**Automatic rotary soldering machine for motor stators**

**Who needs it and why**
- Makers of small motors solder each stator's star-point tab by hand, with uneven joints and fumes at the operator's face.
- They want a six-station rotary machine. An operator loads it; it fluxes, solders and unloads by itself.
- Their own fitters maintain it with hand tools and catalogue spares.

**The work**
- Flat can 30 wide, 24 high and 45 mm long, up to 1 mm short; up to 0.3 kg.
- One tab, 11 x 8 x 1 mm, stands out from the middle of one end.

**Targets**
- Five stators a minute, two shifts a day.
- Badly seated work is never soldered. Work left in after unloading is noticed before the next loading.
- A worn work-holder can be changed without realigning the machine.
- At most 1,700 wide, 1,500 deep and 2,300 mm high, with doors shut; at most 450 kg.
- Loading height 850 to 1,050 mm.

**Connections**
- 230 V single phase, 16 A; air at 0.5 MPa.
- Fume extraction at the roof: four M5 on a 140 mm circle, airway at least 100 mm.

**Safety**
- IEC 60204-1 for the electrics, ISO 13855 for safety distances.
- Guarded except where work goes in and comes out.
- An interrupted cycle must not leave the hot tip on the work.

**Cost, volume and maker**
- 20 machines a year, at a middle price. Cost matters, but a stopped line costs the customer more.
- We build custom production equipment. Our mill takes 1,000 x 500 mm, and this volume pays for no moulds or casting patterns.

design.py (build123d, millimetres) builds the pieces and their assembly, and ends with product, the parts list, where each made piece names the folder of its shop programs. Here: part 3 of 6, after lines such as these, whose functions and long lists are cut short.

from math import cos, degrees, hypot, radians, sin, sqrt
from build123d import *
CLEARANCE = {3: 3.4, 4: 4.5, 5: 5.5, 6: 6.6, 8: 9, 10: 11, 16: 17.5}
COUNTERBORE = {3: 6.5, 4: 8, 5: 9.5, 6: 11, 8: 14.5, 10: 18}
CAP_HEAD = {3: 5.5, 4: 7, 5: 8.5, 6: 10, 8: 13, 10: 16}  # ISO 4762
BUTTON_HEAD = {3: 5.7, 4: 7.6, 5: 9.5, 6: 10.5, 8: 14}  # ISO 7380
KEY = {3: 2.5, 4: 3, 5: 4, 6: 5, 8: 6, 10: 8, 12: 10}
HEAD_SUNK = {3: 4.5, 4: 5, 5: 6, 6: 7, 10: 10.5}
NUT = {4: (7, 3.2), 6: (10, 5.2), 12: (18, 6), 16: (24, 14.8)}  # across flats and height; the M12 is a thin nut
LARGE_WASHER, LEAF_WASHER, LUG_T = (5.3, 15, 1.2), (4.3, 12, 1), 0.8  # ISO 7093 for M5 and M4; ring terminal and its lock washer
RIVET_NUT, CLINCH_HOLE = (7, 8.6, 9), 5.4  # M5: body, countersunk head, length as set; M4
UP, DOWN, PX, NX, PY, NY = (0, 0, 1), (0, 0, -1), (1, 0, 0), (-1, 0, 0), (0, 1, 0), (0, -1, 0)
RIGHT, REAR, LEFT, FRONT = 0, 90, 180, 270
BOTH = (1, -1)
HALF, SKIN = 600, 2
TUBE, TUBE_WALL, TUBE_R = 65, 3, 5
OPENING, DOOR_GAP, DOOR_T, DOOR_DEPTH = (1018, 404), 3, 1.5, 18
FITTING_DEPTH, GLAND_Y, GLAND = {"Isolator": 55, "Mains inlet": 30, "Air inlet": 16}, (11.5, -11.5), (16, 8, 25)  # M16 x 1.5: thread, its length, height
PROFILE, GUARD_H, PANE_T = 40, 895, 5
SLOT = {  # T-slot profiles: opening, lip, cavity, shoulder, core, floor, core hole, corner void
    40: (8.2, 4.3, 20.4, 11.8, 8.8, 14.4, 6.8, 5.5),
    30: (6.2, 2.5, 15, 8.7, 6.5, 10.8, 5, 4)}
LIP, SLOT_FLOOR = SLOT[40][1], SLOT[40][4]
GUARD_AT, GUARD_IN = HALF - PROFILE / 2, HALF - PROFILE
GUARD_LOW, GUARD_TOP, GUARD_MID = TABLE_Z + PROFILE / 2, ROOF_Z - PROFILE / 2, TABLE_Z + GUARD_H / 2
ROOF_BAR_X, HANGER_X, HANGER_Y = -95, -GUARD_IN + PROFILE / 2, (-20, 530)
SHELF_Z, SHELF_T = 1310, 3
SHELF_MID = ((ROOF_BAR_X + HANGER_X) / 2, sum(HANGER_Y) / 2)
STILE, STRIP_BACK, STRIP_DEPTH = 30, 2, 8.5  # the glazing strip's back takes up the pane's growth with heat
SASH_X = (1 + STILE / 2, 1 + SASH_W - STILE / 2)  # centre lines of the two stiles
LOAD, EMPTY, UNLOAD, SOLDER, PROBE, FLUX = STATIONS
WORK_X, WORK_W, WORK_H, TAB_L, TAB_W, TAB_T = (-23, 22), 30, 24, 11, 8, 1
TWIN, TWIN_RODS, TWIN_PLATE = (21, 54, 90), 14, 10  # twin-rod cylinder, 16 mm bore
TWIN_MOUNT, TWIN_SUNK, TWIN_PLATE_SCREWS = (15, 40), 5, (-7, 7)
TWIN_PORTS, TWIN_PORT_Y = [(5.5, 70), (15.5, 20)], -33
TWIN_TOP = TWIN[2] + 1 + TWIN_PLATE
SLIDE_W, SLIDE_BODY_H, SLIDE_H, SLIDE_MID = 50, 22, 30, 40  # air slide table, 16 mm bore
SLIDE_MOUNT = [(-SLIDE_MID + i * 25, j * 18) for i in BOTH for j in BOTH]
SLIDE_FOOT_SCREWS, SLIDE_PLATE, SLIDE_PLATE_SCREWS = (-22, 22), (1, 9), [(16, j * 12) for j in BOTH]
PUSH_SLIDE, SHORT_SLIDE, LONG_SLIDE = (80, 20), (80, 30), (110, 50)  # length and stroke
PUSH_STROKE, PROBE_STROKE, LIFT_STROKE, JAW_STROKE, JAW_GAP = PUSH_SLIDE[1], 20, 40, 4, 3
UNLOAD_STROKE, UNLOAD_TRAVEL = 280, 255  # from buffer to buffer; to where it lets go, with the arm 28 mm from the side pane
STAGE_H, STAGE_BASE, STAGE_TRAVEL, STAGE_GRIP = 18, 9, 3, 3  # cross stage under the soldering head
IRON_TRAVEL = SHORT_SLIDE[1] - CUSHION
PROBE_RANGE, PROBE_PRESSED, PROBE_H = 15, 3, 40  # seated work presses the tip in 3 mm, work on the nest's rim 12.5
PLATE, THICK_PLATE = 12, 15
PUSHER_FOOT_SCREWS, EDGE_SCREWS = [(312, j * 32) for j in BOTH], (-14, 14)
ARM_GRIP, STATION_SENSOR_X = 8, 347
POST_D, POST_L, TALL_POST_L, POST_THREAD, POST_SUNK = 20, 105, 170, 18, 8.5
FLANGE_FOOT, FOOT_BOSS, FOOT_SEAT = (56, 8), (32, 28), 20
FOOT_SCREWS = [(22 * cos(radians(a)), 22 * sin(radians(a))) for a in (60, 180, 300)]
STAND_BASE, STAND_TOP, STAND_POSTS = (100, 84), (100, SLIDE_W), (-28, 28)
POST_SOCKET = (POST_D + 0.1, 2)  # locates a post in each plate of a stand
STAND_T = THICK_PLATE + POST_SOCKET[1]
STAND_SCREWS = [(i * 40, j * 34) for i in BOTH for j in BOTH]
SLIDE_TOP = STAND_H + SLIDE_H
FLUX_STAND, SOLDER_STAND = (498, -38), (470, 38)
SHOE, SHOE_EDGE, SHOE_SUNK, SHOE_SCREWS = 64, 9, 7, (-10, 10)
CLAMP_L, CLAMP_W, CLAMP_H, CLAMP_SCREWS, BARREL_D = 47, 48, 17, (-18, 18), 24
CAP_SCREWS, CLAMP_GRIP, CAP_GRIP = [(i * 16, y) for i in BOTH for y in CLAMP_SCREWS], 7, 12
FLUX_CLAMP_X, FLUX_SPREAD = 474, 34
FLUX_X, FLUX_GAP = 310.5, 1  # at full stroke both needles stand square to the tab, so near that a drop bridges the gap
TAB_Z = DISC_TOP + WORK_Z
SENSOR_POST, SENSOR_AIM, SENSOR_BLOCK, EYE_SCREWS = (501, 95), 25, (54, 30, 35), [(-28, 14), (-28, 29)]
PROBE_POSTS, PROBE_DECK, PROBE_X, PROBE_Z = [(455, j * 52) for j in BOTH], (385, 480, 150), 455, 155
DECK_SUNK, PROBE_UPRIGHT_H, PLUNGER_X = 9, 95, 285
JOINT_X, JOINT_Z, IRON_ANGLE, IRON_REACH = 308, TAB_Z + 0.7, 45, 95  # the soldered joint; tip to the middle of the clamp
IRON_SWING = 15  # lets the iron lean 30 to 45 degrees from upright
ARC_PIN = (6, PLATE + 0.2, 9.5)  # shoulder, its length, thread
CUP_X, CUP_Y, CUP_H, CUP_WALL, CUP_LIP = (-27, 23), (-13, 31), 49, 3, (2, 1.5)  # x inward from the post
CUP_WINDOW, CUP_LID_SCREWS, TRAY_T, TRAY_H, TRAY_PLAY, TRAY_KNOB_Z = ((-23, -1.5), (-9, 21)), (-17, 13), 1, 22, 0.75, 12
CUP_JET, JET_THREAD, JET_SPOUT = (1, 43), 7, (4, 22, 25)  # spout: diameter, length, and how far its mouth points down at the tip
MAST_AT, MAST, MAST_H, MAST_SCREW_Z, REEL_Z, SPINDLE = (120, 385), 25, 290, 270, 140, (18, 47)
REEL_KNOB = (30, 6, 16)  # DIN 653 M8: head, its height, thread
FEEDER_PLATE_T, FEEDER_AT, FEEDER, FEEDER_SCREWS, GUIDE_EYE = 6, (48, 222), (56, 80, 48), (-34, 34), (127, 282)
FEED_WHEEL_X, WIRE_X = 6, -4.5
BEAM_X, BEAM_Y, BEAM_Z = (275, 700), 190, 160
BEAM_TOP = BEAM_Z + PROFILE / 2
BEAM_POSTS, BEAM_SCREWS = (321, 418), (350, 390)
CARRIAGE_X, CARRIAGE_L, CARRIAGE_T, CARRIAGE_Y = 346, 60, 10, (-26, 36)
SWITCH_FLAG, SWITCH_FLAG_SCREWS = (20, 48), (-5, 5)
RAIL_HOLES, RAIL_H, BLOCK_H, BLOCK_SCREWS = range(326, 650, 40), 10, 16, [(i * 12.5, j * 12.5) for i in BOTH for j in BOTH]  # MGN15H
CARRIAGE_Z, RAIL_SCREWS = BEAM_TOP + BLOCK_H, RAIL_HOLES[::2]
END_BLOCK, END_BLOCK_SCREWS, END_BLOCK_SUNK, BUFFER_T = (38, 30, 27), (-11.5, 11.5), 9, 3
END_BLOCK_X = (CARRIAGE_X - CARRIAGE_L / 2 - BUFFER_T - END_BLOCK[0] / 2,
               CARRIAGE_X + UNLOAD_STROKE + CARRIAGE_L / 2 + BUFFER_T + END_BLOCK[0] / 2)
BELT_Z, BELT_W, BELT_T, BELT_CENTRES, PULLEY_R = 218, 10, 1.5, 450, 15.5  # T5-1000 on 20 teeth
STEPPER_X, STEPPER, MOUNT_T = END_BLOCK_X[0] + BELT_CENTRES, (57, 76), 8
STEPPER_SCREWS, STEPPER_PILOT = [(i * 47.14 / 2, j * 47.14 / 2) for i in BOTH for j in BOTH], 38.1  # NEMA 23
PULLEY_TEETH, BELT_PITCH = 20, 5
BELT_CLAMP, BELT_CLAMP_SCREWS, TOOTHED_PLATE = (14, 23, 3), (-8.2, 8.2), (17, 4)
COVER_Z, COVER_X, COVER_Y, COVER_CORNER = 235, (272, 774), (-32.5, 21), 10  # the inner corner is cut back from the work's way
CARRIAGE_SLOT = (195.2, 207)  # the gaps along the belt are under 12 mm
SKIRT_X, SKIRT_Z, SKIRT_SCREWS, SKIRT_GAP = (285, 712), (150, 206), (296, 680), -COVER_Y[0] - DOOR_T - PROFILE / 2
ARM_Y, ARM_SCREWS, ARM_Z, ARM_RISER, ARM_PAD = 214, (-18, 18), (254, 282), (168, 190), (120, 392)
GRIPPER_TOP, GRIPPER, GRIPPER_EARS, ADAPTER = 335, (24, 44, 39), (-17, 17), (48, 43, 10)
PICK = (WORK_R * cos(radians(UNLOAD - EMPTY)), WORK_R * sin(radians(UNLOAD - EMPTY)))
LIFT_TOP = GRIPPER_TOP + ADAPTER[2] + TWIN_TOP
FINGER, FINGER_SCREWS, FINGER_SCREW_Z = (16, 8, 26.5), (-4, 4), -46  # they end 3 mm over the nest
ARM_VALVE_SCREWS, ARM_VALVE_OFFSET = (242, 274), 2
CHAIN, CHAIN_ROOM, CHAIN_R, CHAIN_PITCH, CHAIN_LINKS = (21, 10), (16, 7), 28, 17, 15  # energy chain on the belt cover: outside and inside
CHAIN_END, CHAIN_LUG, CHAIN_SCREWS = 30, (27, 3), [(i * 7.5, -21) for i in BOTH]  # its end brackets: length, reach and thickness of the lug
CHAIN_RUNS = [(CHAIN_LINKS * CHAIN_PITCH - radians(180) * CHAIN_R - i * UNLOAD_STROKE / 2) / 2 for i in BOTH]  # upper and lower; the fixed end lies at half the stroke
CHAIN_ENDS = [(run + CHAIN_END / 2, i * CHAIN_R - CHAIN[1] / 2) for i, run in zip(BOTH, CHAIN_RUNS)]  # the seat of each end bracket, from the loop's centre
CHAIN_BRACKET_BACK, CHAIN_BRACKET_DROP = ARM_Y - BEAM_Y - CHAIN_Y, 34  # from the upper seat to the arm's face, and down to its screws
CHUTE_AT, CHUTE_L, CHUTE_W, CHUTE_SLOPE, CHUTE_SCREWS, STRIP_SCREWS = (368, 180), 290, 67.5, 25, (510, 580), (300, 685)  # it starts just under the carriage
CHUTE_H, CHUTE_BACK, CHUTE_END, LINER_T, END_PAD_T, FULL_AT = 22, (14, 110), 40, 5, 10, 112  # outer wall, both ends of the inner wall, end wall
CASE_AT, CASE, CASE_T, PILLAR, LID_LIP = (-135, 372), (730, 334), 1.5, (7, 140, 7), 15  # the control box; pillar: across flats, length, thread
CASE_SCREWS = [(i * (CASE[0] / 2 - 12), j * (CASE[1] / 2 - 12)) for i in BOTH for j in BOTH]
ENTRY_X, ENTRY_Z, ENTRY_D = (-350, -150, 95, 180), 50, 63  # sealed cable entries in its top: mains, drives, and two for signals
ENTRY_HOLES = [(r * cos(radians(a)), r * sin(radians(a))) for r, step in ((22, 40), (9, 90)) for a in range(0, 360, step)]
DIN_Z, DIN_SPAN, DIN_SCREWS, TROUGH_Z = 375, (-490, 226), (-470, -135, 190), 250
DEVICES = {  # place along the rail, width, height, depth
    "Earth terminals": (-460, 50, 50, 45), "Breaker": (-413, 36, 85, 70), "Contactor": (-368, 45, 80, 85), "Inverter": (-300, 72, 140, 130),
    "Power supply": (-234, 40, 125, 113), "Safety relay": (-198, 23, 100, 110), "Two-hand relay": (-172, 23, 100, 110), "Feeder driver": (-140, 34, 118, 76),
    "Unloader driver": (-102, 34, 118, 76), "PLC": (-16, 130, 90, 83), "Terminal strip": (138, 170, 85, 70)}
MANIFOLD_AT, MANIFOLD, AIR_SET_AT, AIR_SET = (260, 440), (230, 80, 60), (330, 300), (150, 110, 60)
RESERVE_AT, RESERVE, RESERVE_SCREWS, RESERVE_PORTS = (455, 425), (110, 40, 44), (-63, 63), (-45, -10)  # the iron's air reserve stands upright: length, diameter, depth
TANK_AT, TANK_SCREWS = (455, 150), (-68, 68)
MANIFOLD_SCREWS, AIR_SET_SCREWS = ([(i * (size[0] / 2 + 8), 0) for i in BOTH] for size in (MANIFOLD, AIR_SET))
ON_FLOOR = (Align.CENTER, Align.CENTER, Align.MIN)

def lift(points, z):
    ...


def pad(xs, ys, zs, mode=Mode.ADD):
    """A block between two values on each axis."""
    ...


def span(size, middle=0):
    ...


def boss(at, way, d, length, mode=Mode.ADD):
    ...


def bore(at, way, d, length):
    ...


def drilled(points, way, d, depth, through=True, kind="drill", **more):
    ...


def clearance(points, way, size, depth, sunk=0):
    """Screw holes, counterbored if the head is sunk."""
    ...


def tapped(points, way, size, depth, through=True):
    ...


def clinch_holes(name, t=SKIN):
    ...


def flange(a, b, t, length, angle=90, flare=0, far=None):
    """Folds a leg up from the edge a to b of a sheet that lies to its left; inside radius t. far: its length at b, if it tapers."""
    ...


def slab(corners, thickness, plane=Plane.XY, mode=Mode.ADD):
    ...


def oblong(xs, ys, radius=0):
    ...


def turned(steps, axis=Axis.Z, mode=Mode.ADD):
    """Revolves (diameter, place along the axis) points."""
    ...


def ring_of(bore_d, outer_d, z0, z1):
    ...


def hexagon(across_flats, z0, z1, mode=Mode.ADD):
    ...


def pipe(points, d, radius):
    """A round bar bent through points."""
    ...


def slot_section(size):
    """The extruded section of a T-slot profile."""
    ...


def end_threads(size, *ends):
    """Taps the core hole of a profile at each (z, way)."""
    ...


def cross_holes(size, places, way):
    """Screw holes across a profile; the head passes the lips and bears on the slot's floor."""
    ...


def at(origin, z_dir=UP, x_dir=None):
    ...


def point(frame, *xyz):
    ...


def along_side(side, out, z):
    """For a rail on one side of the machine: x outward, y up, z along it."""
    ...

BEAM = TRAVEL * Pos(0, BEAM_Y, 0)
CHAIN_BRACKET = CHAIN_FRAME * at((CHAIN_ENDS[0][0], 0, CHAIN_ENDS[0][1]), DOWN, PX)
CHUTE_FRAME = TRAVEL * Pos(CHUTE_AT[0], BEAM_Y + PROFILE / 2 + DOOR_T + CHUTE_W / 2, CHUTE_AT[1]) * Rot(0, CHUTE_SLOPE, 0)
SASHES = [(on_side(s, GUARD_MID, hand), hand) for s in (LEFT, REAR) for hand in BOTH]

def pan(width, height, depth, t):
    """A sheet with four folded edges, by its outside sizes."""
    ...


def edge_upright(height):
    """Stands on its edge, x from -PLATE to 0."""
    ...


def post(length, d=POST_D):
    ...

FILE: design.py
FOOT_STEPS = [(FLANGE_FOOT[0], 0), FLANGE_FOOT, (FOOT_BOSS[0], FLANGE_FOOT[1]), (FOOT_BOSS[0], FOOT_BOSS[1] - 1), (FOOT_BOSS[0] - 2, FOOT_BOSS[1])]


def make_flange_foot():
    with BuildPart() as p:
        turned([(0, 0), *FOOT_STEPS, (0, FOOT_BOSS[1])])
        drilled([(0, 0, FOOT_BOSS[1])], DOWN, POST_D + 0.25, FOOT_BOSS[1] - FOOT_SEAT, through=False, kind="counterbore")
        clearance([(0, 0, 0)], UP, 8, FOOT_SEAT, sunk=FOOT_SEAT - THICK_PLATE + POST_SUNK)
        clearance(lift(FOOT_SCREWS, FLANGE_FOOT[1]), DOWN, 5, FLANGE_FOOT[1])
    return p.part


def make_stand_base():
    with BuildPart() as p:
        slab(oblong(span(STAND_BASE[0]), span(STAND_BASE[1]), 5), STAND_T)
        for x in STAND_POSTS:
            bore((x, 0, STAND_T), DOWN, *POST_SOCKET)
        clearance(lift(STAND_SCREWS, 0), UP, 6, STAND_T)
        clearance([(x, 0, 0) for x in STAND_POSTS], UP, 8, THICK_PLATE, sunk=POST_SUNK)
    return p.part


def make_stand_top():
    with BuildPart() as p:
        slab(oblong(span(STAND_TOP[0]), span(STAND_TOP[1]), 3), STAND_T)
        for x in STAND_POSTS:
            bore((x, 0, 0), UP, *POST_SOCKET)
        clearance([(x, 0, STAND_T) for x in STAND_POSTS], DOWN, 8, THICK_PLATE, sunk=POST_SUNK)
        clearance([(x + SLIDE_MID, y, STAND_T) for x, y in SLIDE_MOUNT], DOWN, 5, STAND_T)
    return p.part


def make_slide_shoe():
    with BuildPart() as p:
        slab(oblong(span(SHOE), (-SLIDE_W / 2, SHOE_EDGE), 2), PLATE)
        clearance([(x, 0, PLATE) for x in SLIDE_FOOT_SCREWS], DOWN, 5, PLATE, sunk=SHOE_SUNK)
        tapped([(x, SHOE_EDGE, PLATE / 2) for x in SHOE_SCREWS], NY, 5, 12, through=False)
    return p.part


def make_nozzle_upright():
    x, mid = FLUX_CLAMP_X - FLUX_STAND[0], TAB_Z - SLIDE_TOP
    top = mid + FLUX_SPREAD + CLAMP_W / 2
    with BuildPart() as p:
        slab([(x - CLAMP_L / 2, 0), (SHOE / 2, 0), (SHOE / 2, 30, 10), (x + CLAMP_L / 2 + 10, top + 4, 5), (x - CLAMP_L / 2, top + 4, 5)], PLATE)
        clearance([(s, PLATE / 2, 0) for s in SHOE_SCREWS], UP, 5, PLATE, sunk=HEAD_SUNK[5])
        tapped([(x, mid + i * FLUX_SPREAD + s, 0) for i in BOTH for s in CLAMP_SCREWS], UP, 5, PLATE)
    return p.part


def clamp_half():
    """Base and cap, 1 mm apart, squeeze a barrel that lies along x."""
    slab([(-CLAMP_W / 2, -CLAMP_H, 2), (CLAMP_W / 2, -CLAMP_H, 2), (CLAMP_W / 2, -0.5), (-CLAMP_W / 2, -0.5)], CLAMP_L, Plane.YZ.offset(-CLAMP_L / 2))
    bore((-CLAMP_L / 2, 0, 0), PX, BARREL_D, CLAMP_L)


def make_clamp_base():
    with BuildPart() as p:
        clamp_half()
        clearance([(0, y, -0.5) for y in CLAMP_SCREWS], DOWN, 5, CLAMP_H - 0.5, sunk=CLAMP_H - 0.5 - CLAMP_GRIP)
        tapped(lift(CAP_SCREWS, -0.5), DOWN, 4, 10, through=False)
    return p.part


def make_clamp_cap():
    with BuildPart() as p:
        clamp_half()
        clearance(lift(CAP_SCREWS, -CLAMP_H), UP, 4, CLAMP_H - 0.5, sunk=CLAMP_H - CAP_GRIP)
        tapped([(0, y, -CLAMP_H) for y in CLAMP_SCREWS], UP, 4, 10, through=False)  # for a holder
    return p.part


def make_flux_valve():
    with BuildPart() as p:
        turned([(0, -136), (22, -136), (26, -132), (26, -112), (20, -112), (20, -106), (BARREL_D, -106), (BARREL_D, 80), (20, 80), (20, 92), (0, 92)], Axis.X)
    return p.part


def make_valve_cap():
    with BuildPart() as p:
        turned([(0, 92), (26, 92), (26, 110), (18, 116), (0, 116)], Axis.X)
    return p.part


def make_valve_needle():
    """Bent square toward the tab."""
    reach = FLUX_CLAMP_X - SHORT_SLIDE[1] - FLUX_X
    with BuildPart() as p:
        pipe([(116, 0, 0), (reach, 0, 0), (reach, TAB_T / 2 + FLUX_GAP - FLUX_SPREAD, 0)], 3, 12)
    return p.part


VALVE_INLET = (-178, 26, 0)


def make_valve_elbow():
    with BuildPart() as p:
        pipe([(-136, 0, 0), (VALVE_INLET[0], 0, 0), VALVE_INLET], 9, 10)
    return p.part


def make_sensor_block():
    length, width, height = SENSOR_BLOCK
    with BuildPart() as p:
        slab(oblong((15 - length, 15), span(width), 3), height)
        clearance([(0, 0, height)], DOWN, 8, height, sunk=height - THICK_PLATE + POST_SUNK)
        tapped([(x, width / 2, z) for x, z in EYE_SCREWS], NY, 3, 8, through=False)
    return p.part


def make_photo_eye():
    """One beam looks over the rim of the nest at the work; the other passes 1 mm over it, so work that stands high gets no flux."""
    clear = TAB_Z + WORK_H / 2 + 1 - FOOT_SEAT - TALL_POST_L
    with BuildPart() as p:
        pad((-37, -21), (0, 10), (9, clear + 5))
        for z in (clear - 9, clear):
            boss((-37, 5, z), NX, 7, 2)
        clearance([(x, 10, z) for x, z in EYE_SCREWS], NY, 3, 10)
    return p.part


# ================================================================ seat probe
def make_probe_deck():
    x0, x1, width = PROBE_DECK
    with BuildPart() as p:
        slab(oblong((x0 - PROBE_X, x1 - PROBE_X), span(width), 5), THICK_PLATE)
        clearance([(x - PROBE_X, y, THICK_PLATE) for x, y in PROBE_POSTS], DOWN, 8, THICK_PLATE, sunk=POST_SUNK)
        clearance([(PLATE / 2, y, 0) for y in EDGE_SCREWS], UP, 5, THICK_PLATE, sunk=DECK_SUNK)
        drilled([(-TWIN[0] / 2, -TWIN_PORT_Y, THICK_PLATE)], DOWN, 18, THICK_PLATE)
    return p.part


def make_probe_upright():
    with BuildPart() as p:
        edge_upright(PROBE_UPRIGHT_H)
        tapped([(0, 0, PROBE_Z - POST_L - THICK_PLATE + z) for z in TWIN_MOUNT], NX, 5, PLATE)
    return p.part


def make_probe_arm():
    reach = PROBE_X - PLUNGER_X
    with BuildPart() as p:
        slab([(0, -20, 3), (60, -20, 20), (reach + 12, -12, 6), (reach + 12, 12, 6), (60, 20, 20), (0, 20, 3)], PLATE)
        clearance([(TWIN[0] / 2, y, PLATE) for y in TWIN_PLATE_SCREWS], DOWN, 5, PLATE, sunk=PLATE - ARM_GRIP)
        tapped([(reach, 0, PLATE)], DOWN, 8, PLATE)
    return p.part


def make_plunger():
    """A sprung gauge: the cylinder always runs to its end, and the tip's travel tells the height of the work."""
    with BuildPart() as p:
        turned([(0, -PLATE), (8, -PLATE), (8, 0), (10, 0), (10, PROBE_H), (0, PROBE_H)])
        hexagon(13, 0, 8)
        bore((0, 0, -PLATE), UP, 4.06, PLATE + 2)
        bore((0, 0, 2), UP, 6.06, 3 + PROBE_RANGE)
    return p.part


def make_plunger_tip():
    tip = TAB_Z + WORK_H / 2 - PROBE_PRESSED - PROBE_Z - TWIN_TOP - PLATE
    with BuildPart() as p:
        turned([(0, tip), (3, tip), (4, tip + 0.5), (4, 2), (6, 2), (6, 5), (0, 5)])
    return p.part


# ================================================================ soldering head
def make_head_upright():
    """Both arc slots are centred on the joint. Two ground shoulders run in the inner one, so the tip stays put when the angle is set; two screws in the outer one clamp."""
    centre = (JOINT_X - SOLDER_STAND[0] + LONG_SLIDE[1], JOINT_Z - SLIDE_TOP - STAGE_H)
    with BuildPart() as p:
        slab([(-SHOE / 2, 0), (SHOE / 2, 0), (SHOE / 2, 140, 20), (-18, 184, 40), (-62, 196, 8), (-92, 140, 8), (-SHOE / 2, 70, 30)], PLATE)
        with BuildSketch():
            for (x, y), width in zip(SLIDE_MOUNT[::2], (ARC_PIN[0] + 0.02, CLEARANCE[5])):
                screw = Vector(IRON_REACH + IRON_TRAVEL - SLIDE_MID - x, y)
                spread = abs(screw.get_angle(Vector(1, 0)))
                with BuildLine(mode=Mode.PRIVATE) as arc:
                    CenterArc(centre, screw.length, IRON_ANGLE - spread, IRON_SWING + 2 * spread)
                SlotArc(arc.line.edge(), width)
        extrude(amount=PLATE, mode=Mode.SUBTRACT)
        clearance([(s, PLATE / 2, 0) for s in SHOE_SCREWS], UP, 5, PLATE, sunk=HEAD_SUNK[5])
    return p.part

def make_arc_pin():
    """ISO 7379; z = 0 at the shoulder."""
    d, length, thread = ARC_PIN
    with BuildPart() as p:
        turned([(0, -thread), (4, -thread), (5, 0.5 - thread), (5, 0), (d - 0.02, 0), (d - 0.02, length), (10, length), (10, length + 4.5), (0, length + 4.5)])
        hexagon(3, length + 2, length + 4.5, Mode.SUBTRACT)
    return p.part


IRON_TAIL, IRON_CORD = -48, (-37, 24, 0)  # the cord leaves at the side, away from the hood


def make_iron():
    with BuildPart() as p:
        turned([(0, IRON_TAIL), (BARREL_D - 6, IRON_TAIL), (BARREL_D, IRON_TAIL + 3), (BARREL_D, 30), (16, 36), (16, 44), (11, 44), (11, 74), (0, 74)], Axis.X)
        boss(IRON_CORD, NY, 11, IRON_CORD[1])
        slab([(74, -3), (IRON_REACH, -0.2), (IRON_REACH, 0.2), (74, 3)], 6, Plane.XY.offset(-3))  # chisel tip
    return p.part


NEEDLE_INLET, NEEDLE_TIP = (30, 0, 48), (IRON_REACH - 7.5, 0, 6.5)


def make_wire_needle():
    way = (Vector(NEEDLE_TIP) - Vector(NEEDLE_INLET)).normalized()
    with BuildPart() as p:
        pad(span(16), span(CLAMP_W), (CLAMP_H, CLAMP_H + 4))
        pipe([(0, 0, CLAMP_H + 3), (0, 0, 34), tuple(Vector(NEEDLE_INLET) + way * 16)], 6, 7)
        boss(NEEDLE_INLET, way, 10, 28)
        boss(NEEDLE_INLET, way, 2.5, (Vector(NEEDLE_TIP) - Vector(NEEDLE_INLET)).length)
        clearance([(0, y, CLAMP_H + 4) for y in CLAMP_SCREWS], DOWN, 4, 4)
    return p.part


CUP_ROOM = (CUP_X[0] + CUP_WALL, CUP_X[1] - CUP_WALL), (CUP_Y[0] + CUP_LIP[0], CUP_Y[1] - JET_THREAD)
CUP_LID_SEATS = [(x, CUP_Y[1] - JET_THREAD / 2) for x in CUP_LID_SCREWS]
TRAY_X, TRAY_Y = ((low + TRAY_PLAY, high - TRAY_PLAY) for low, high in CUP_ROOM)


def make_cleaning_cup():
    """Open at one end for the dross tray, which lifts out over a lip."""
    xs, ys = CUP_ROOM
    with BuildPart() as p:
        slab(oblong(CUP_X, CUP_Y, 1), CUP_H)
        slab(oblong(xs, ys, 4.5), CUP_H, Plane.XY.offset(THICK_PLATE), Mode.SUBTRACT)
        slab(oblong(xs, (CUP_Y[0] - 10, ys[1]), 4.5), CUP_H, Plane.XY.offset(THICK_PLATE + CUP_LIP[1]), Mode.SUBTRACT)
        clearance([(0, 0, THICK_PLATE)], DOWN, 8, THICK_PLATE, sunk=POST_SUNK)
        tapped([(CUP_JET[0], CUP_Y[1], CUP_JET[1])], NY, 5, JET_THREAD)
        tapped(lift(CUP_LID_SEATS, CUP_H), DOWN, 3, 7, through=False)
    return p.part


def make_cup_lid():
    """Only the tip and the wire needle pass its window."""
    with BuildPart() as p:
        slab(oblong(CUP_X, CUP_Y, 1), TRAY_T)
        slab(oblong(*CUP_WINDOW, 3), TRAY_T, mode=Mode.SUBTRACT)
        clearance(lift(CUP_LID_SEATS, 0), UP, 3, TRAY_T)
    return p.part


def make_dross_tray():
    """It covers the cup's screw; its tall front closes the cup and takes the blast."""
    t = TRAY_T
    corners = oblong(*[(low + 2 * t, high - 2 * t) for low, high in (TRAY_X, TRAY_Y)])
    front = CUP_H - THICK_PLATE - CUP_LIP[1] - 0.5
    with BuildPart() as p:
        slab(corners, t)
        for k, height in ((1, TRAY_H), (3, TRAY_H), (2, TRAY_H), (0, front)):
            flange(corners[k], corners[(k + 1) % 4], t, height - 2 * t)
        clearance([(sum(TRAY_X) / 2, TRAY_Y[0], TRAY_KNOB_Z)], PY, 4, t)
    return p.part


def make_air_jet():
    d, length, angle = JET_SPOUT
    with BuildPart() as p:
        turned([(0, -length), (d, -length), (d, -JET_THREAD), (5, -JET_THREAD), (5, 0), (9, 0), (9, 8), (0, 8)])
        bore((0, 0, 8), DOWN, 4, 6)
        bore((0, 0, 8), DOWN, 2, length + 5.5)
        bore((0, 0, 3 - length), (0, -sin(radians(angle)), -cos(radians(angle))), 1.2, 6)
    return p.part


def make_mast():
    with BuildPart() as p:
        pad(span(MAST), span(MAST), (0, MAST_H))
        tapped([(0, 0, 0)], UP, 8, POST_THREAD, through=False)
        clearance([(0, MAST / 2, REEL_Z)], NY, 8, MAST)
        tapped([(0, -MAST / 2, MAST_SCREW_Z)], PY, 5, 12, through=False)
    return p.part


def make_feeder_plate():
    left, right, bar = -MAST / 2, FEEDER_AT[0] + FEEDER[0] / 2 + 2, 2 * GUIDE_EYE[1] - MAST_H
    with BuildPart() as p:
        slab([(left, REEL_Z - 20, 4), (-left, REEL_Z - 20, 4), (right, FEEDER_AT[1] - 44, 6), (right, bar, 4), (GUIDE_EYE[0] + 8, bar, 4),
              (GUIDE_EYE[0] + 8, MAST_H, 4), (left, MAST_H, 4)], FEEDER_PLATE_T)
        clearance([(0, REEL_Z, 0)], UP, 8, FEEDER_PLATE_T)
        clearance([(0, MAST_SCREW_Z, 0)], UP, 5, FEEDER_PLATE_T)
        tapped(lift([(FEEDER_AT[0], FEEDER_AT[1] + y) for y in FEEDER_SCREWS] + [GUIDE_EYE], FEEDER_PLATE_T), DOWN, 4, FEEDER_PLATE_T)
    return p.part


def make_reel_spindle():
    """It stays on the mast; the reel comes off behind a thumb screw."""
    with BuildPart() as p:
        post(SPINDLE[1], SPINDLE[0])
    return p.part


def make_reel_knob():
    d, height, thread = REEL_KNOB
    with BuildPart() as p:
        turned([(0, -thread), (7, -thread), (8, 0.5 - thread), (8, 0), (d, 0), (d, height), (0, height)])
        with Locations((0, 0, height / 2)), PolarLocations(d / 2, 24):
            Box(1.2, 1.2, height, rotation=(0, 0, 45), mode=Mode.SUBTRACT)
    return p.part


def make_solder_reel():
    end = SPINDLE[1] - 0.3
    with BuildPart() as p:
        turned([(SPINDLE[0] + 0.3, 0), (60, 0), (60, 3), (50, 3), (50, end - 3), (60, end - 3), (60, end), (SPINDLE[0] + 0.3, end)])
    return p.part


def make_wire_feeder():
    """Stepper behind, pinch roller and wire guides in front."""
    w, h, depth = FEEDER
    with BuildPart() as p:
        slab(oblong(span(w), span(h), 4), 4)
        slab(oblong(span(42), span(42), 4), depth - 12)
        slab(oblong(span(w), span(54), 4), 6, Plane.XY.offset(depth - 12))
        boss((-12, 0, depth - 6), UP, 14, 9)
        pad((-w / 2 - 8, -18), span(8), (depth - 6, depth + 2))
        for j in BOTH:
            pad(span(10, WIRE_X), (j * 13, j * 27), (depth - 6, depth + 3))
        bore((FEED_WHEEL_X, 0, depth - 6), DOWN, 5.06, 26)
        clearance([(0, y, 4) for y in FEEDER_SCREWS], DOWN, 4, 4)
    return p.part


def make_feed_wheel():
    with BuildPart() as p:
        turned([(0, -26), (5, -26), (5, 0.5), (20, 0.5), (20, 9), (0, 9)])
        with Locations((0, 0, 5)), PolarLocations(10, 16):
            Box(1.6, 1.6, 9, mode=Mode.SUBTRACT)
    return p.part


def make_wire_eye():
    with BuildPart() as p:
        turned([(0, -FEEDER_PLATE_T), (4, -FEEDER_PLATE_T), (4, 0), (10, 0), (10, 28), (14, 28), (14, 30), (8, 33), (8, 37), (14, 40), (14, 42), (0, 42)])
    return p.part


# ================================================================ unloader
def make_beam_saddle():
    mid = sum(BEAM_POSTS) / 2
    with BuildPart() as p:
        slab(oblong(span(BEAM_POSTS[1] - BEAM_POSTS[0] + 30), span(PROFILE), 3), THICK_PLATE)
        clearance([(x - mid, 0, THICK_PLATE) for x in BEAM_POSTS], DOWN, 8, THICK_PLATE, sunk=POST_SUNK)
        tapped([(x - mid, 0, THICK_PLATE) for x in BEAM_SCREWS], DOWN, 8, THICK_PLATE)
    return p.part


def make_beam():
    with BuildPart() as p:
        extrude(slot_section(PROFILE), BEAM_X[1] - BEAM_X[0])
        cross_holes(PROFILE, [x - BEAM_X[0] for x in BEAM_SCREWS], NY)
        end_threads(PROFILE, (BEAM_X[1] - BEAM_X[0], DOWN))
    return p.part


def rail_shape(play):
    half = [(7.5 + play, -1 if play else 0), (7.5 + play, 5), (6 + play, 6.5), (7.5 + play, 8), (7.5 + play, RAIL_H + play)]
    return half + [(-y, z) for y, z in half[::-1]]


def make_ball_rail():
    """x = 0 under the carriage at its inner end."""
    with BuildPart() as p:
        slab(rail_shape(0), UNLOAD_STROKE + CARRIAGE_L, Plane.YZ.offset(-CARRIAGE_L / 2))
        clearance([(x - CARRIAGE_X, 0, RAIL_H) for x in RAIL_HOLES], DOWN, 3, RAIL_H, sunk=HEAD_SUNK[3])
    return p.part


def make_ball_block():
    with BuildPart() as p:
        pad(span(59), span(32), (4, BLOCK_H))
        slab(rail_shape(0.03), 60, Plane.YZ.offset(-30), Mode.SUBTRACT)
        tapped(lift(BLOCK_SCREWS, BLOCK_H), DOWN, 3, 4, through=False)
    return p.part


def make_end_block():
    length, width, height = END_BLOCK
    with BuildPart() as p:
        slab(oblong(span(length), span(width), 2), height)
        clearance([(x, 0, height) for x in END_BLOCK_SCREWS], DOWN, 5, height, sunk=END_BLOCK_SUNK)
        tapped([(0, 0, height)], DOWN, 6, 13, through=False)
    return p.part


STUD_H = COVER_Z - BEAM_TOP - END_BLOCK[2]


def stud(steps):
    turned([(0, -10), (6, -10), (6, 0), *steps, (0, STUD_H)])
    tapped([(0, 0, STUD_H)], DOWN, 4, 9, through=False)


def make_idler_stud():
    with BuildPart() as p:
        stud([(13, 0), (13, 3.9), (8, 3.9), (8, 18.1), (12, 18.1), (12, STUD_H)])
    return p.part


def make_cover_stud():
    with BuildPart() as p:
        stud([(10, 0), (10, STUD_H)])
    return p.part


def pulley(shaft, flanges=BOTH):
    """T5, 20 teeth, about the middle of the belt."""
    boss((0, 0, -7), UP, 2 * PULLEY_R, 12.5)
    with PolarLocations(PULLEY_R, PULLEY_TEETH):
        Box(2.6, 2.2, 11, mode=Mode.SUBTRACT)
    for i in flanges:
        boss((0, 0, i * 5.5), (0, 0, i), 36, 1.5)
    bore((0, 0, -14), UP, shaft, 28)


def make_idler():
    with BuildPart() as p:
        pulley(8.04)
    return p.part


PULLEY_SCREW_Z = -10.2


def make_drive_pulley():
    """It has no upper flange, so the slack belt slips on from above; the idler's flanges guide it."""
    with BuildPart() as p:
        boss((0, 0, -13.5), UP, 24, 7)
        pulley(8.02, flanges=(-1,))
        tapped([(12, 0, PULLEY_SCREW_Z)], NX, 4, 9)
    return p.part


def make_belt():  # its teeth are left out
    with BuildPart() as p:
        with BuildSketch():
            SlotCenterToCenter(BELT_CENTRES, 2 * (PULLEY_R + BELT_T))
            SlotCenterToCenter(BELT_CENTRES, 2 * PULLEY_R, mode=Mode.SUBTRACT)
        extrude(amount=BELT_W / 2, both=True)
    return p.part


def make_motor_mount():
    """About the motor's face; the slots tension the belt."""
    x0 = BEAM_X[1] - STEPPER_X
    with BuildPart() as p:
        slab([(x0, -30), (30, -30, 4), (30, 30, 4), (x0, 30)], MOUNT_T)
        pad((x0, x0 + PLATE), span(60), (BEAM_Z - PROFILE / 2 - CARRIAGE_Z, 0))
        with BuildSketch():
            SlotCenterToCenter(3, STEPPER_PILOT + 0.1)
            with Locations(*STEPPER_SCREWS):
                SlotCenterToCenter(3, CLEARANCE[5])
        extrude(amount=MOUNT_T, mode=Mode.SUBTRACT)
        clearance([(x0 + PLATE, 0, BEAM_Z - CARRIAGE_Z)], NX, 8, PLATE)
        drilled([(x0 + PLATE, 0, BEAM_Z - CARRIAGE_Z)], NX, COUNTERBORE[8], PLATE / 2, through=False, kind="counterbore")
    return p.part


def make_stepper():
    side, length = STEPPER
    with BuildPart() as p:
        slab(oblong(span(side), span(side), 4), length, Plane.XY.offset(-length))
        with Locations((0, 0, -length / 2)), PolarLocations(side / sqrt(2), 4, 45):
            Box(16, 20, length - 24, mode=Mode.SUBTRACT)
        boss((0, 0, 0), UP, STEPPER_PILOT, 1.6)
        bore((0, 0, 2), DOWN, 8.06, 62)
        tapped(lift(STEPPER_SCREWS, 0), DOWN, 5, 12)
    return p.part


def make_stepper_shaft():
    with BuildPart() as p:
        boss((0, 0, -60), UP, 8, 88)
        pad((3.5, 5), span(8), (8, 28), Mode.SUBTRACT)
    return p.part


def make_carriage():
    lug = TOOTHED_PLATE[1] - PULLEY_R
    with BuildPart() as p:
        slab(oblong(span(CARRIAGE_L), CARRIAGE_Y, 2), CARRIAGE_T)
        pad(span(BELT_CLAMP[0]), (lug, lug + 9), (0, BELT_Z - CARRIAGE_Z + BELT_CLAMP[1] / 2))
        clearance(lift(BLOCK_SCREWS, CARRIAGE_T), DOWN, 3, CARRIAGE_T)
        clearance([(x, ARM_Y + PLATE / 2 - BEAM_Y, CARRIAGE_T) for x in ARM_SCREWS], DOWN, 5, CARRIAGE_T)
        tapped([(0, lug, BELT_Z - CARRIAGE_Z + z) for z in BELT_CLAMP_SCREWS], PY, 3, 9)
        tapped([(x, CARRIAGE_Y[0], CARRIAGE_T / 2) for x in SWITCH_FLAG_SCREWS], PY, 3, 7, through=False)
    return p.part


def make_belt_clamp():
    with BuildPart() as p:
        slab(oblong(span(BELT_CLAMP[0]), span(BELT_CLAMP[1] + 0.8), 2), BELT_CLAMP[2])
        clearance([(0, y, 0) for y in BELT_CLAMP_SCREWS], UP, 3, BELT_CLAMP[2])
    return p.part


def make_toothed_plate():
    """Takes three of the belt's teeth; the clamp is drawn solid on its two lands."""
    width, t = TOOTHED_PLATE
    with BuildPart() as p:
        pad(span(width), span(BELT_CLAMP[1] + 0.8), (-BELT_T - t, 0))
        pad(span(width), span(BELT_W + 0.4), (-BELT_T, 0), Mode.SUBTRACT)
        with Locations((0, 0, -BELT_T)), GridLocations(BELT_PITCH, 0, 3, 1):
            Box(2.7, BELT_W + 0.4, 2.6, mode=Mode.SUBTRACT)
        clearance([(0, y, 0) for y in BELT_CLAMP_SCREWS], DOWN, 3, BELT_T + t)
    return p.part


def make_switch_flag():
    """Hangs from the carriage and passes 1 mm from the end switches."""
    with BuildPart() as p:
        slab(oblong(span(SWITCH_FLAG[0]), (-SWITCH_FLAG[1], CARRIAGE_T / 2), 2), SKIN)
        clearance([(x, 0, SKIN) for x in SWITCH_FLAG_SCREWS], DOWN, 3, SKIN)
    return p.part


def make_belt_cover():
    """Drawn open side up; x = 0 over the idler."""
    t = DOOR_T
    x0, x1 = COVER_X[0] - END_BLOCK_X[0] + 2 * t, COVER_X[1] - END_BLOCK_X[0] - 2 * t
    y0, y1 = -COVER_Y[1] + 2 * t, -COVER_Y[0] - 2 * t
    corners = [(x0, y1 - COVER_CORNER), (x0, y0), (x1, y0), (x1, y1), (x0 + COVER_CORNER, y1)]
    with BuildPart() as p:
        slab(corners, t)
        for a, b in zip(corners, corners[1:]):
            flange(a, b, t, COVER_Z - CARRIAGE_SLOT[1] - t)
        clearance([(x - END_BLOCK_X[0], 0, 0) for x in END_BLOCK_X], UP, 4, t)
        clinch_holes("Belt cover", t)
    return p.part


CHAIN_SEATS = [(end + x, y, z + CHAIN_LUG[1]) for end, z in CHAIN_ENDS for x, y in CHAIN_SCREWS]
CHAIN_BRACKET_SEATS = [(x, SKIN - CHAIN_BRACKET_BACK, CHAIN_BRACKET_DROP) for x, _ in CHAIN_SCREWS]


def make_energy_chain():
    """About the centre of its loop. Links and end brackets are drawn as one"""
    (upper, lower), r = CHAIN_RUNS, CHAIN_R
    with BuildPart() as p:
        with BuildLine(Plane.XZ) as path:
            Line((upper + CHAIN_END, r), (0, r))
            ThreePointArc((0, r), (-r, 0), (0, -r))
            Line((0, -r), (lower + CHAIN_END, -r))
        with BuildSketch(Plane.YZ.offset(upper + CHAIN_END)), Locations((0, r)):
            Rectangle(*CHAIN)
            Rectangle(*CHAIN_ROOM, mode=Mode.SUBTRACT)
        sweep()
        way = path.wire()
        for k in range(CHAIN_LINKS + 1):  # the gaps between the links' crossbars
            s = (CHAIN_END + k * CHAIN_PITCH) / way.length
            with Locations(Plane(origin=way @ s, x_dir=PY, z_dir=way % s)):
                Box(CHAIN_ROOM[0], CHAIN[1] + 2, CHAIN_PITCH / 2, mode=Mode.SUBTRACT)
        for x, z in CHAIN_ENDS:
            pad(span(CHAIN_END, x), (-CHAIN_LUG[0], -CHAIN[0] / 2), (z, z + CHAIN_LUG[1]))
        clearance(CHAIN_SEATS, DOWN, 4, CHAIN_LUG[1])
    return p.part


def make_chain_bracket():
    """Carries the chain's moving end on the arm; drawn upside down."""
    x, back, front = CHAIN_END / 2, 2 * SKIN - CHAIN_BRACKET_BACK, CHAIN_LUG[0] + 2
    with BuildPart() as p:
        slab([(-x, back), (x, back), (x, front, 3), (-x, front, 3)], SKIN)
        flange((-x, back), (x, back), SKIN, CHAIN_BRACKET_DROP + 3)
        clinch_holes("Chain bracket")
        clearance(CHAIN_BRACKET_SEATS, NY, 4, SKIN)
    return p.part


def make_belt_skirt():
    """Stands off the beam, over the end switches and their flag; y up from the middle of the beam."""
    with BuildPart() as p:
        slab(oblong(SKIRT_X, [z - BEAM_Z for z in SKIRT_Z], 3), DOOR_T)
        clearance([(x, 0, 0) for x in SKIRT_SCREWS], UP, 5, DOOR_T)
    return p.part


def make_belt_strip():
    """Closes the side under the carriage; y up from the middle of the beam."""
    with BuildPart() as p:
        slab(oblong(BEAM_X, (-10, CARRIAGE_SLOT[0] - BEAM_Z), 3), DOOR_T)
        clearance([(x, 0, 0) for x in CHUTE_SCREWS + STRIP_SCREWS], UP, 5, DOOR_T)
    return p.part


def make_end_switch():
    """Proximity switch that clips into a slot; z out of the profile's face."""
    with BuildPart() as p:
        pad(span(28), span(SLOT[PROFILE][0]), (-LIP, 0))
        pad(span(28), span(12), (0, 5))
    return p.part


def make_unloader_arm():
    """x along the travel and y up, from the middle of its foot."""
    base = CARRIAGE_Z + CARRIAGE_T
    x0, x1 = span(CARRIAGE_L, CARRIAGE_X)
    corners = [(x0, base), (x1, base), (x1, ARM_Z[1], 3), (ARM_RISER[1], ARM_Z[1], 8), (ARM_RISER[1], LIFT_TOP, 10), (ARM_PAD[0], LIFT_TOP, 4),
               (*ARM_PAD, 4), (ARM_RISER[0], ARM_PAD[1], 8), (ARM_RISER[0], ARM_Z[0], 10), (x0, ARM_Z[0], 12)]
    with BuildPart() as p:
        slab([(c[0] - CARRIAGE_X, c[1] - base, *c[2:]) for c in corners], PLATE)
        tapped([(PICK[0] - CARRIAGE_X, LIFT_TOP - base - z, PLATE) for z in TWIN_MOUNT], DOWN, 5, PLATE)
        tapped([(x, 0, PLATE / 2) for x in ARM_SCREWS], PY, 5, 12, through=False)
        tapped([(CARRIAGE_L / 2, z - base, PLATE / 2) for z in ARM_VALVE_SCREWS], NX, 4, 10, through=False)
        tapped([point(ARM.inverse() * CHAIN_BRACKET, x, y - SKIN, z) for x, y, z in CHAIN_BRACKET_SEATS], DOWN, 4, PLATE)
    return p.part


def make_arm_valves():
    """z out from the arm's end, y up."""
    with BuildPart() as p:
        pad(span(20, ARM_VALVE_OFFSET), span(44), (0, 4))
        pad(span(20, ARM_VALVE_OFFSET), span(22), (4, 30))
        for i in BOTH:
            pad(span(9, ARM_VALVE_OFFSET + i * 5.5), span(20), (30, 42))
        clearance([(0, z - sum(ARM_VALVE_SCREWS) / 2, 4) for z in ARM_VALVE_SCREWS], DOWN, 4, 4)
    return p.part


def make_gripper_adapter():
    """Turns the gripper square to the fixture; about the gripper's axis."""
    offset = ARM_Y + PLATE + TWIN[0] / 2 - PICK[1]
    with BuildPart() as p:
        slab(oblong(span(ADAPTER[0]), span(ADAPTER[1]), 4), ADAPTER[2])
        clearance([(x, offset, 0) for x in TWIN_PLATE_SCREWS], UP, 5, ADAPTER[2], sunk=HEAD_SUNK[5])
        tapped([point(Rot(0, 0, UNLOAD - EMPTY), x, 0, 0) for x in GRIPPER_EARS], UP, 4, ADAPTER[2])
    return p.part


JAW_FACE, PINION_R = WORK_W / 2 + JAW_GAP, 3


def make_gripper():
    w, length, h = GRIPPER
    with BuildPart() as p:
        slab(oblong(span(w), span(length), 2), h, Plane.XY.offset(-h))
        pad(span(44), span(14), (-6, 0))
        pad(span(16.1), span(2 * JAW_FACE), (-h, 9 - h), Mode.SUBTRACT)
        clearance([(x, 0, -6) for x in GRIPPER_EARS], UP, 4, 6)
    return p.part


def make_gripper_jaw():
    h = GRIPPER[2]
    with BuildPart() as p:
        pad((PINION_R, 8), (JAW_STROKE - JAW_FACE, JAW_FACE), (-h, 8.95 - h))
        pad((PINION_R, 8), (JAW_FACE - 8, JAW_FACE), (-h - 1.2, -h))
        pad(span(FINGER[0]), (JAW_FACE - 8, JAW_FACE), (-h - 13, -h - 1.2))
        tapped([(x, JAW_FACE, FINGER_SCREW_Z) for x in FINGER_SCREWS], NY, 3, 8)
    return p.part


def make_gripper_pinion():
    with BuildPart() as p:
        boss((0, 0, 9 - GRIPPER[2]), DOWN, 2 * PINION_R - 0.1, 8)
    return p.part


def make_finger():
    """z out from the jaw, y up from its screws."""
    w, t, length = FINGER
    with BuildPart() as p:
        slab([(-w / 2, 5), (-w / 2, 5 - length, 4), (w / 2, 5 - length, 4), (w / 2, 5)], t)
        clearance([(x, 0, t) for x in FINGER_SCREWS], DOWN, 3, t)
    return p.part


CHUTE_FLOOR = CHUTE_W / 2 - 2 * DOOR_T


def make_chute():
    """Closed at its foot, where four stators wait for the next bench. Its inner wall rises to the beam, so the screws lie above the work."""
    t, y = DOOR_T, CHUTE_FLOOR
    corners = oblong((0, CHUTE_L), (-y, y))
    with BuildPart() as p:
        slab(corners, t)
        flange(*corners[2:], t, CHUTE_H - 2 * t)
        flange(*corners[1:3], t, CHUTE_END - 2 * t)
        flange(*corners[:2], t, CHUTE_BACK[0] - 2 * t, far=CHUTE_BACK[1] - 2 * t)
        clearance([point(CHUTE_FRAME.inverse() * BEAM, x, PROFILE / 2 + t, BEAM_Z) for x in CHUTE_SCREWS], PY, 5, t)
    return p.part


def make_chute_liner():
    with BuildPart() as p:
        pad((0, CHUTE_L), span(2 * CHUTE_FLOOR), (DOOR_T, DOOR_T + LINER_T))
    return p.part


def make_chute_pad():
    end = CHUTE_L + DOOR_T
    with BuildPart() as p:
        pad((end - END_PAD_T, end), span(2 * CHUTE_FLOOR), (DOOR_T + LINER_T, CHUTE_END))
    return p.part


def make_chute_sensor():
    """Clips on the outer wall and looks across at the fourth stator; about the top of the wall's outer face."""
    with BuildPart() as p:
        pad(span(20), (-DOOR_T - 1, 11), (-10, 9))
        pad(span(20), (-DOOR_T, 0), (-10, 0), Mode.SUBTRACT)
        bore((0, -DOOR_T - 1, 4), PY, 6, 1)
    return p.part


# ================================================================ control box, electrics and air set
def make_control_box():  # the welds that close its corners are not drawn
    """IEC 60204-1: it keeps fingers, solder and flux from the switchgear, and opens only with a tool."""
    holes = CASE_SCREWS + [(x - CASE_AT[0], z - CASE_AT[1]) for x in DIN_SCREWS for z in (DIN_Z, TROUGH_Z)]
    with BuildPart() as p:
        pan(*CASE, PILLAR[1], CASE_T)
        clearance(lift(holes, 0), UP, 4, CASE_T)
        drilled([(x - CASE_AT[0], CASE[1] / 2, ENTRY_Z) for x in ENTRY_X], NY, ENTRY_D, CASE_T)
    return p.part


def make_control_lid():
    """Its lip slips over the box with 0.3 a side."""
    with BuildPart() as p:
        pan(*(size + 2 * (CASE_T + 0.3) for size in CASE), LID_LIP, CASE_T)
        clearance(lift(CASE_SCREWS, 0), UP, 4, CASE_T)
    return p.part


def make_lid_pillar():
    across_flats, length, thread = PILLAR
    with BuildPart() as p:
        hexagon(across_flats, 0, length)
        boss((0, 0, 0), DOWN, 4, thread)
        tapped([(0, 0, length)], DOWN, 4, 10, through=False)
    return p.part


def make_cable_entry():  # the membranes that seal each cable and close the spare holes are left out
    d = ENTRY_D
    with BuildPart() as p:
        turned([(0, -CASE_T - 4), (d - 1, -CASE_T - 4), (d + 1.2, -CASE_T), (d, -CASE_T), (d, 0), (d + 7, 0), (d + 7, 4), (0, 4)])
        drilled(lift(ENTRY_HOLES, 4), DOWN, 7.5, CASE_T + 8)
    return p.part


def make_din_rail():
    """EN 60715, 35 x 7.5."""
    half = [(13.5, 0), (13.5, 6.5), (17.5, 6.5), (17.5, 7.5), (12.5, 7.5), (12.5, 1)]
    with BuildPart() as p:
        slab(half + [(-y, z) for y, z in half[::-1]], DIN_SPAN[1] - DIN_SPAN[0], Plane.YZ.offset(DIN_SPAN[0]))
        clearance([(x, 0, 1) for x in DIN_SCREWS], DOWN, 4, 1)
    return p.part


def make_wire_trough():
    with BuildPart() as p:
        slab([(-25, 0), (15, 0), (15, 2), (-23, 2), (-23, 58), (-8, 58), (-8, 60), (-25, 60)], DIN_SPAN[1] - DIN_SPAN[0], Plane.YZ.offset(DIN_SPAN[0]))
        clearance([(x, 0, 2) for x in DIN_SCREWS], DOWN, 4, 2)
    return p.part


def make_device(name):
    """A unit on the DIN rail, with a row of terminals above and below."""
    _, w, h, depth = DEVICES[name]
    with BuildPart() as p:
        pad(span(w), span(h), (4, depth * 0.75))
        pad(span(w), span(h * 0.6), (4, depth))
        pad(span(w), span(35), (4, 7.5), Mode.SUBTRACT)  # the hook and latch of its clip are left out
        with Locations((0, 0, depth * 0.75)), GridLocations(10, h * 0.8, int(w // 11), 2):
            Cylinder(2.5, 6, mode=Mode.SUBTRACT)
    return p.part


def air_unit_plate(size, holes):
    pad(span(size[0] + 32), span(30), (0, 4))
    clearance(lift(holes, 4), DOWN, 4, 4)


def make_manifold():
    w, h, depth = MANIFOLD
    with BuildPart() as p:
        pad(span(w), span(h), (0, depth / 2))
        with Locations((0, 0, depth * 0.75)), GridLocations(20, 0, 11, 1):
            Box(16, h - 8, depth / 2)
        with Locations((90, 0, depth)), GridLocations(20, 0, 2, 1):  # the valves of iron stroke and probe stand on pilot check blocks
            Box(16, h - 8, 20, align=ON_FLOOR)
        air_unit_plate(MANIFOLD, MANIFOLD_SCREWS)
    return p.part


def make_air_set():
    """Shut-off valve, filter-regulator, pressure switch, and soft-start and dump valve."""
    w, h, depth = AIR_SET
    with BuildPart() as p:
        pad(span(w), span(40), (0, depth - 10))
        boss((10, -20, 27), NY, 38, h / 2)
        boss((10, 20, 27), PY, 30, h / 2 - 20)
        boss((55, 20, 27), PY, 22, 16)
        pad(span(30, -50), (20, 50), (10, 44))
        air_unit_plate(AIR_SET, AIR_SET_SCREWS)
    return p.part


def make_air_reserve():
    """Keeps air for lifting the iron: a check valve in its lower port, and a hand vent in front."""
    length, d, depth = RESERVE
    with BuildPart() as p:
        boss((-length / 2, 0, depth - d / 2), PX, d, length)
        pad(span(length - 20), span(20), (0, depth / 2))
        for x in RESERVE_PORTS:
            boss((x, d / 2 - 4, depth - d / 2), PY, 10, 10)
        boss((20, 0, depth - 3), UP, 12, 13)
        air_unit_plate(RESERVE, [(x, 0) for x in RESERVE_SCREWS])
    return p.part


def make_flux_tank():
    with BuildPart() as p:
        turned([(0, 0), (110, 0), (110, 170), (124, 170), (124, 182), (0, 182)])
        pad(span(24), span(2 * TANK_SCREWS[1] + 16), (0, 4))
        clearance([(0, y, 4) for y in TANK_SCREWS], DOWN, 4, 4)
    return p.part


# ================================================================ standard parts
def make_screw(standard, d, length):
    with BuildPart() as p:
        shank = [(0, -length), (d - 1, -length), (d, 0.5 - length), (d, 0)]
        if standard == "ISO4762":
            head, top, key = CAP_HEAD[d], d, KEY[d]
            turned(shank + [(head, 0), (head, 0.9 * d), (head - 0.2 * d, d), (0, d)])
        elif standard == "ISO7380":
            head, top, key = BUTTON_HEAD[d], 0.55 * d, KEY[d] - (0.5 if d <= 4 else 1)
            turned(shank + [(head, 0), (head, 0.15 * top), (0.9 * head, 0.4 * top), (0.45 * head, top), (0, top)])
        else:
            top, key = 0, d / 2
            turned(shank + [(0, 0)])
        hexagon(key, top - 0.35 * d, top, Mode.SUBTRACT)
    return p.part


def make_dowel(d, length):
    with BuildPart() as p:
        turned([(0, 0), (0.8 * d, 0), (d, 0.1 * d), (d, length - 0.1 * d), (0.8 * d, length), (0, length)])
    return p.part


def make_diamond_pin(d, length, pressed):
    """Beyond its pressed length it bears only on two lands, at +x and -x."""
    with BuildPart() as p:
        add(make_dowel(d, length))
        for j in BOTH:
            slab([(-d / 2, j * 0.15 * d), (0, j * 0.35 * d), (d / 2, j * 0.15 * d), (d / 2, j * d), (-d / 2, j * d)], length, Plane.XY.offset(pressed), Mode.SUBTRACT)
    return p.part


def make_gland():
    d, thread, height = GLAND
    with BuildPart() as p:
        turned([(0, -thread), (d, -thread), (d, 0), (15.2, 0), (15.2, 5.5), (21.2, 5.5), (21.2, 19), (15.2, height), (0, height)])
        hexagon(19, 0, 3.5)
        bore((0, 0, -thread), UP, 8.8, thread + height)
    return p.part


def make_knurled_nut():
    """DIN 466, M4."""
    with BuildPart() as p:
        turned([(4, 0), (8, 0), (8, 5.2), (16, 5.2), (16, 9.2), (4, 9.2)])
    return p.part


def make_lock_nut():
    with BuildPart() as p:
        hexagon(24, 0, 8)
        tapped([(0, 0, 0)], UP, 16, 8)
    return p.part


def make_nut(d, nylon=0):
    across_flats, height = NUT[d]
    with BuildPart() as p:
        hexagon(across_flats, 0, height)
        if nylon:
            boss((0, 0, height), UP, across_flats - 0.6, nylon)
        bore((0, 0, 0), UP, d, height + nylon)
    return p.part


def make_rivet_nut():  # the bulge that setting raises behind the wall is left out
    body, head, length = RIVET_NUT
    with BuildPart() as p:
        turned([(5.4, 0), (head, 0), (body, (body - head) / 2), (body, -length), (0, -length), (0, -TUBE_WALL), (5.4, -TUBE_WALL)])
        tapped([(0, 0, -TUBE_WALL)], DOWN, 5, length - TUBE_WALL)
    return p.part

def make_clinch_nut():
    with BuildPart() as p:
        turned([(4, -0.9), (CLINCH_HOLE, -0.9), (CLINCH_HOLE, 0), (7.9, 0), (7.9, 2), (4, 2)])
    return p.part


def make_earth_stud():
    with BuildPart() as p:
        turned([(0, 0), (5.5, 0), (5.5, LUG_T), (4, LUG_T), (4, LUG_T + 6), (0, LUG_T + 6)])
    return p.part


def make_washer(hole, d, t):
    with BuildPart() as p:
        turned(ring_of(hole, d, 0, t))
    return p.part


def make_earth_lug():
    with BuildPart() as p:
        boss((0, 0, 0), UP, 8, LUG_T)
        pad(span(4), (-10, 0), (0, LUG_T))
        boss((0, -8, 2.2), NY, 4.4, 8)
        bore((0, 0, 0), UP, 4.3, LUG_T)
    return p.part


def make_rod_clip():
    with BuildPart() as p:
        turned(ring_of(8, 16, 0, 1))
        slab([(0, -3.4), (-3, -3.4), (-9, -5), (-9, 5), (-3, 3.4), (0, 3.4)], 1, mode=Mode.SUBTRACT)
    return p.part


def make_buffer():
    with BuildPart() as p:
        turned([(0, 0), (10, 0), (8.4, -BUFFER_T), (0, -BUFFER_T)])
    return p.part


# ================================================================ placing
PLACES, FASTENERS, STANDARD = {}, {}, {}
CORNERS = [(i, j) for j in (-1, 1) for i in (-1, 1)]
SIDES = (RIGHT, REAR, LEFT, FRONT)


def placed(name, shape, places):
    PLACES[name] = list(places)
    return [place * shape for place in PLACES[name]]


def screws(name, standard, d, length, places):
    FASTENERS[name] = f"{standard} M{d}x{length}"
    return placed(name, make_screw(standard, d, length), places)


def stock(name, label, shape, places):
    STANDARD[name] = label
    return placed(name, shape, places)


def nuts_in(table):
    """The sheet or tube of each nut in the table, and the nut's place."""
    return [(copy, place_of(copy) * at(p, tuple(-Vector(way)))) for name, holes in table.items() for copy in copies(name) for p, way in holes]


def seats(frames, points, way, across=None):
    """Places for screws that are driven along way at points of each frame."""
    return [f * at(p, tuple(-Vector(way)), across) for f in frames for p in points]


def over(places, height):
    return [p * Pos(0, 0, height) for p in places]


def offset(frames, *xyz):
    return [f * Pos(*xyz) for f in frames]


SASH_FRAMES = [f for f, _ in SASHES]
SILLS = [along_side(s, GUARD_AT, GUARD_LOW) for s in SIDES]
SIDE_HEADERS = [along_side(s, GUARD_AT, GUARD_TOP) for s in (RIGHT, LEFT)]
CROSS_HEADERS = [along_side(REAR, GUARD_AT, GUARD_TOP), along_side(FRONT, GUARD_AT, GUARD_TOP) * Rot(180, 0, 0)]
ROOF_BAR = along_side(RIGHT, ROOF_BAR_X, GUARD_TOP)
SHELF_RAILS = [Pos(0, SHELF_MID[1]) * along_side(RIGHT, x, SHELF_Z - PROFILE / 2) for x in (HANGER_X, ROOF_BAR_X)]
STILES = [f * at((x, 0, STILE / 2), PY, way) for f in SASH_FRAMES for x, way in zip(SASH_X, (NX, PX))]
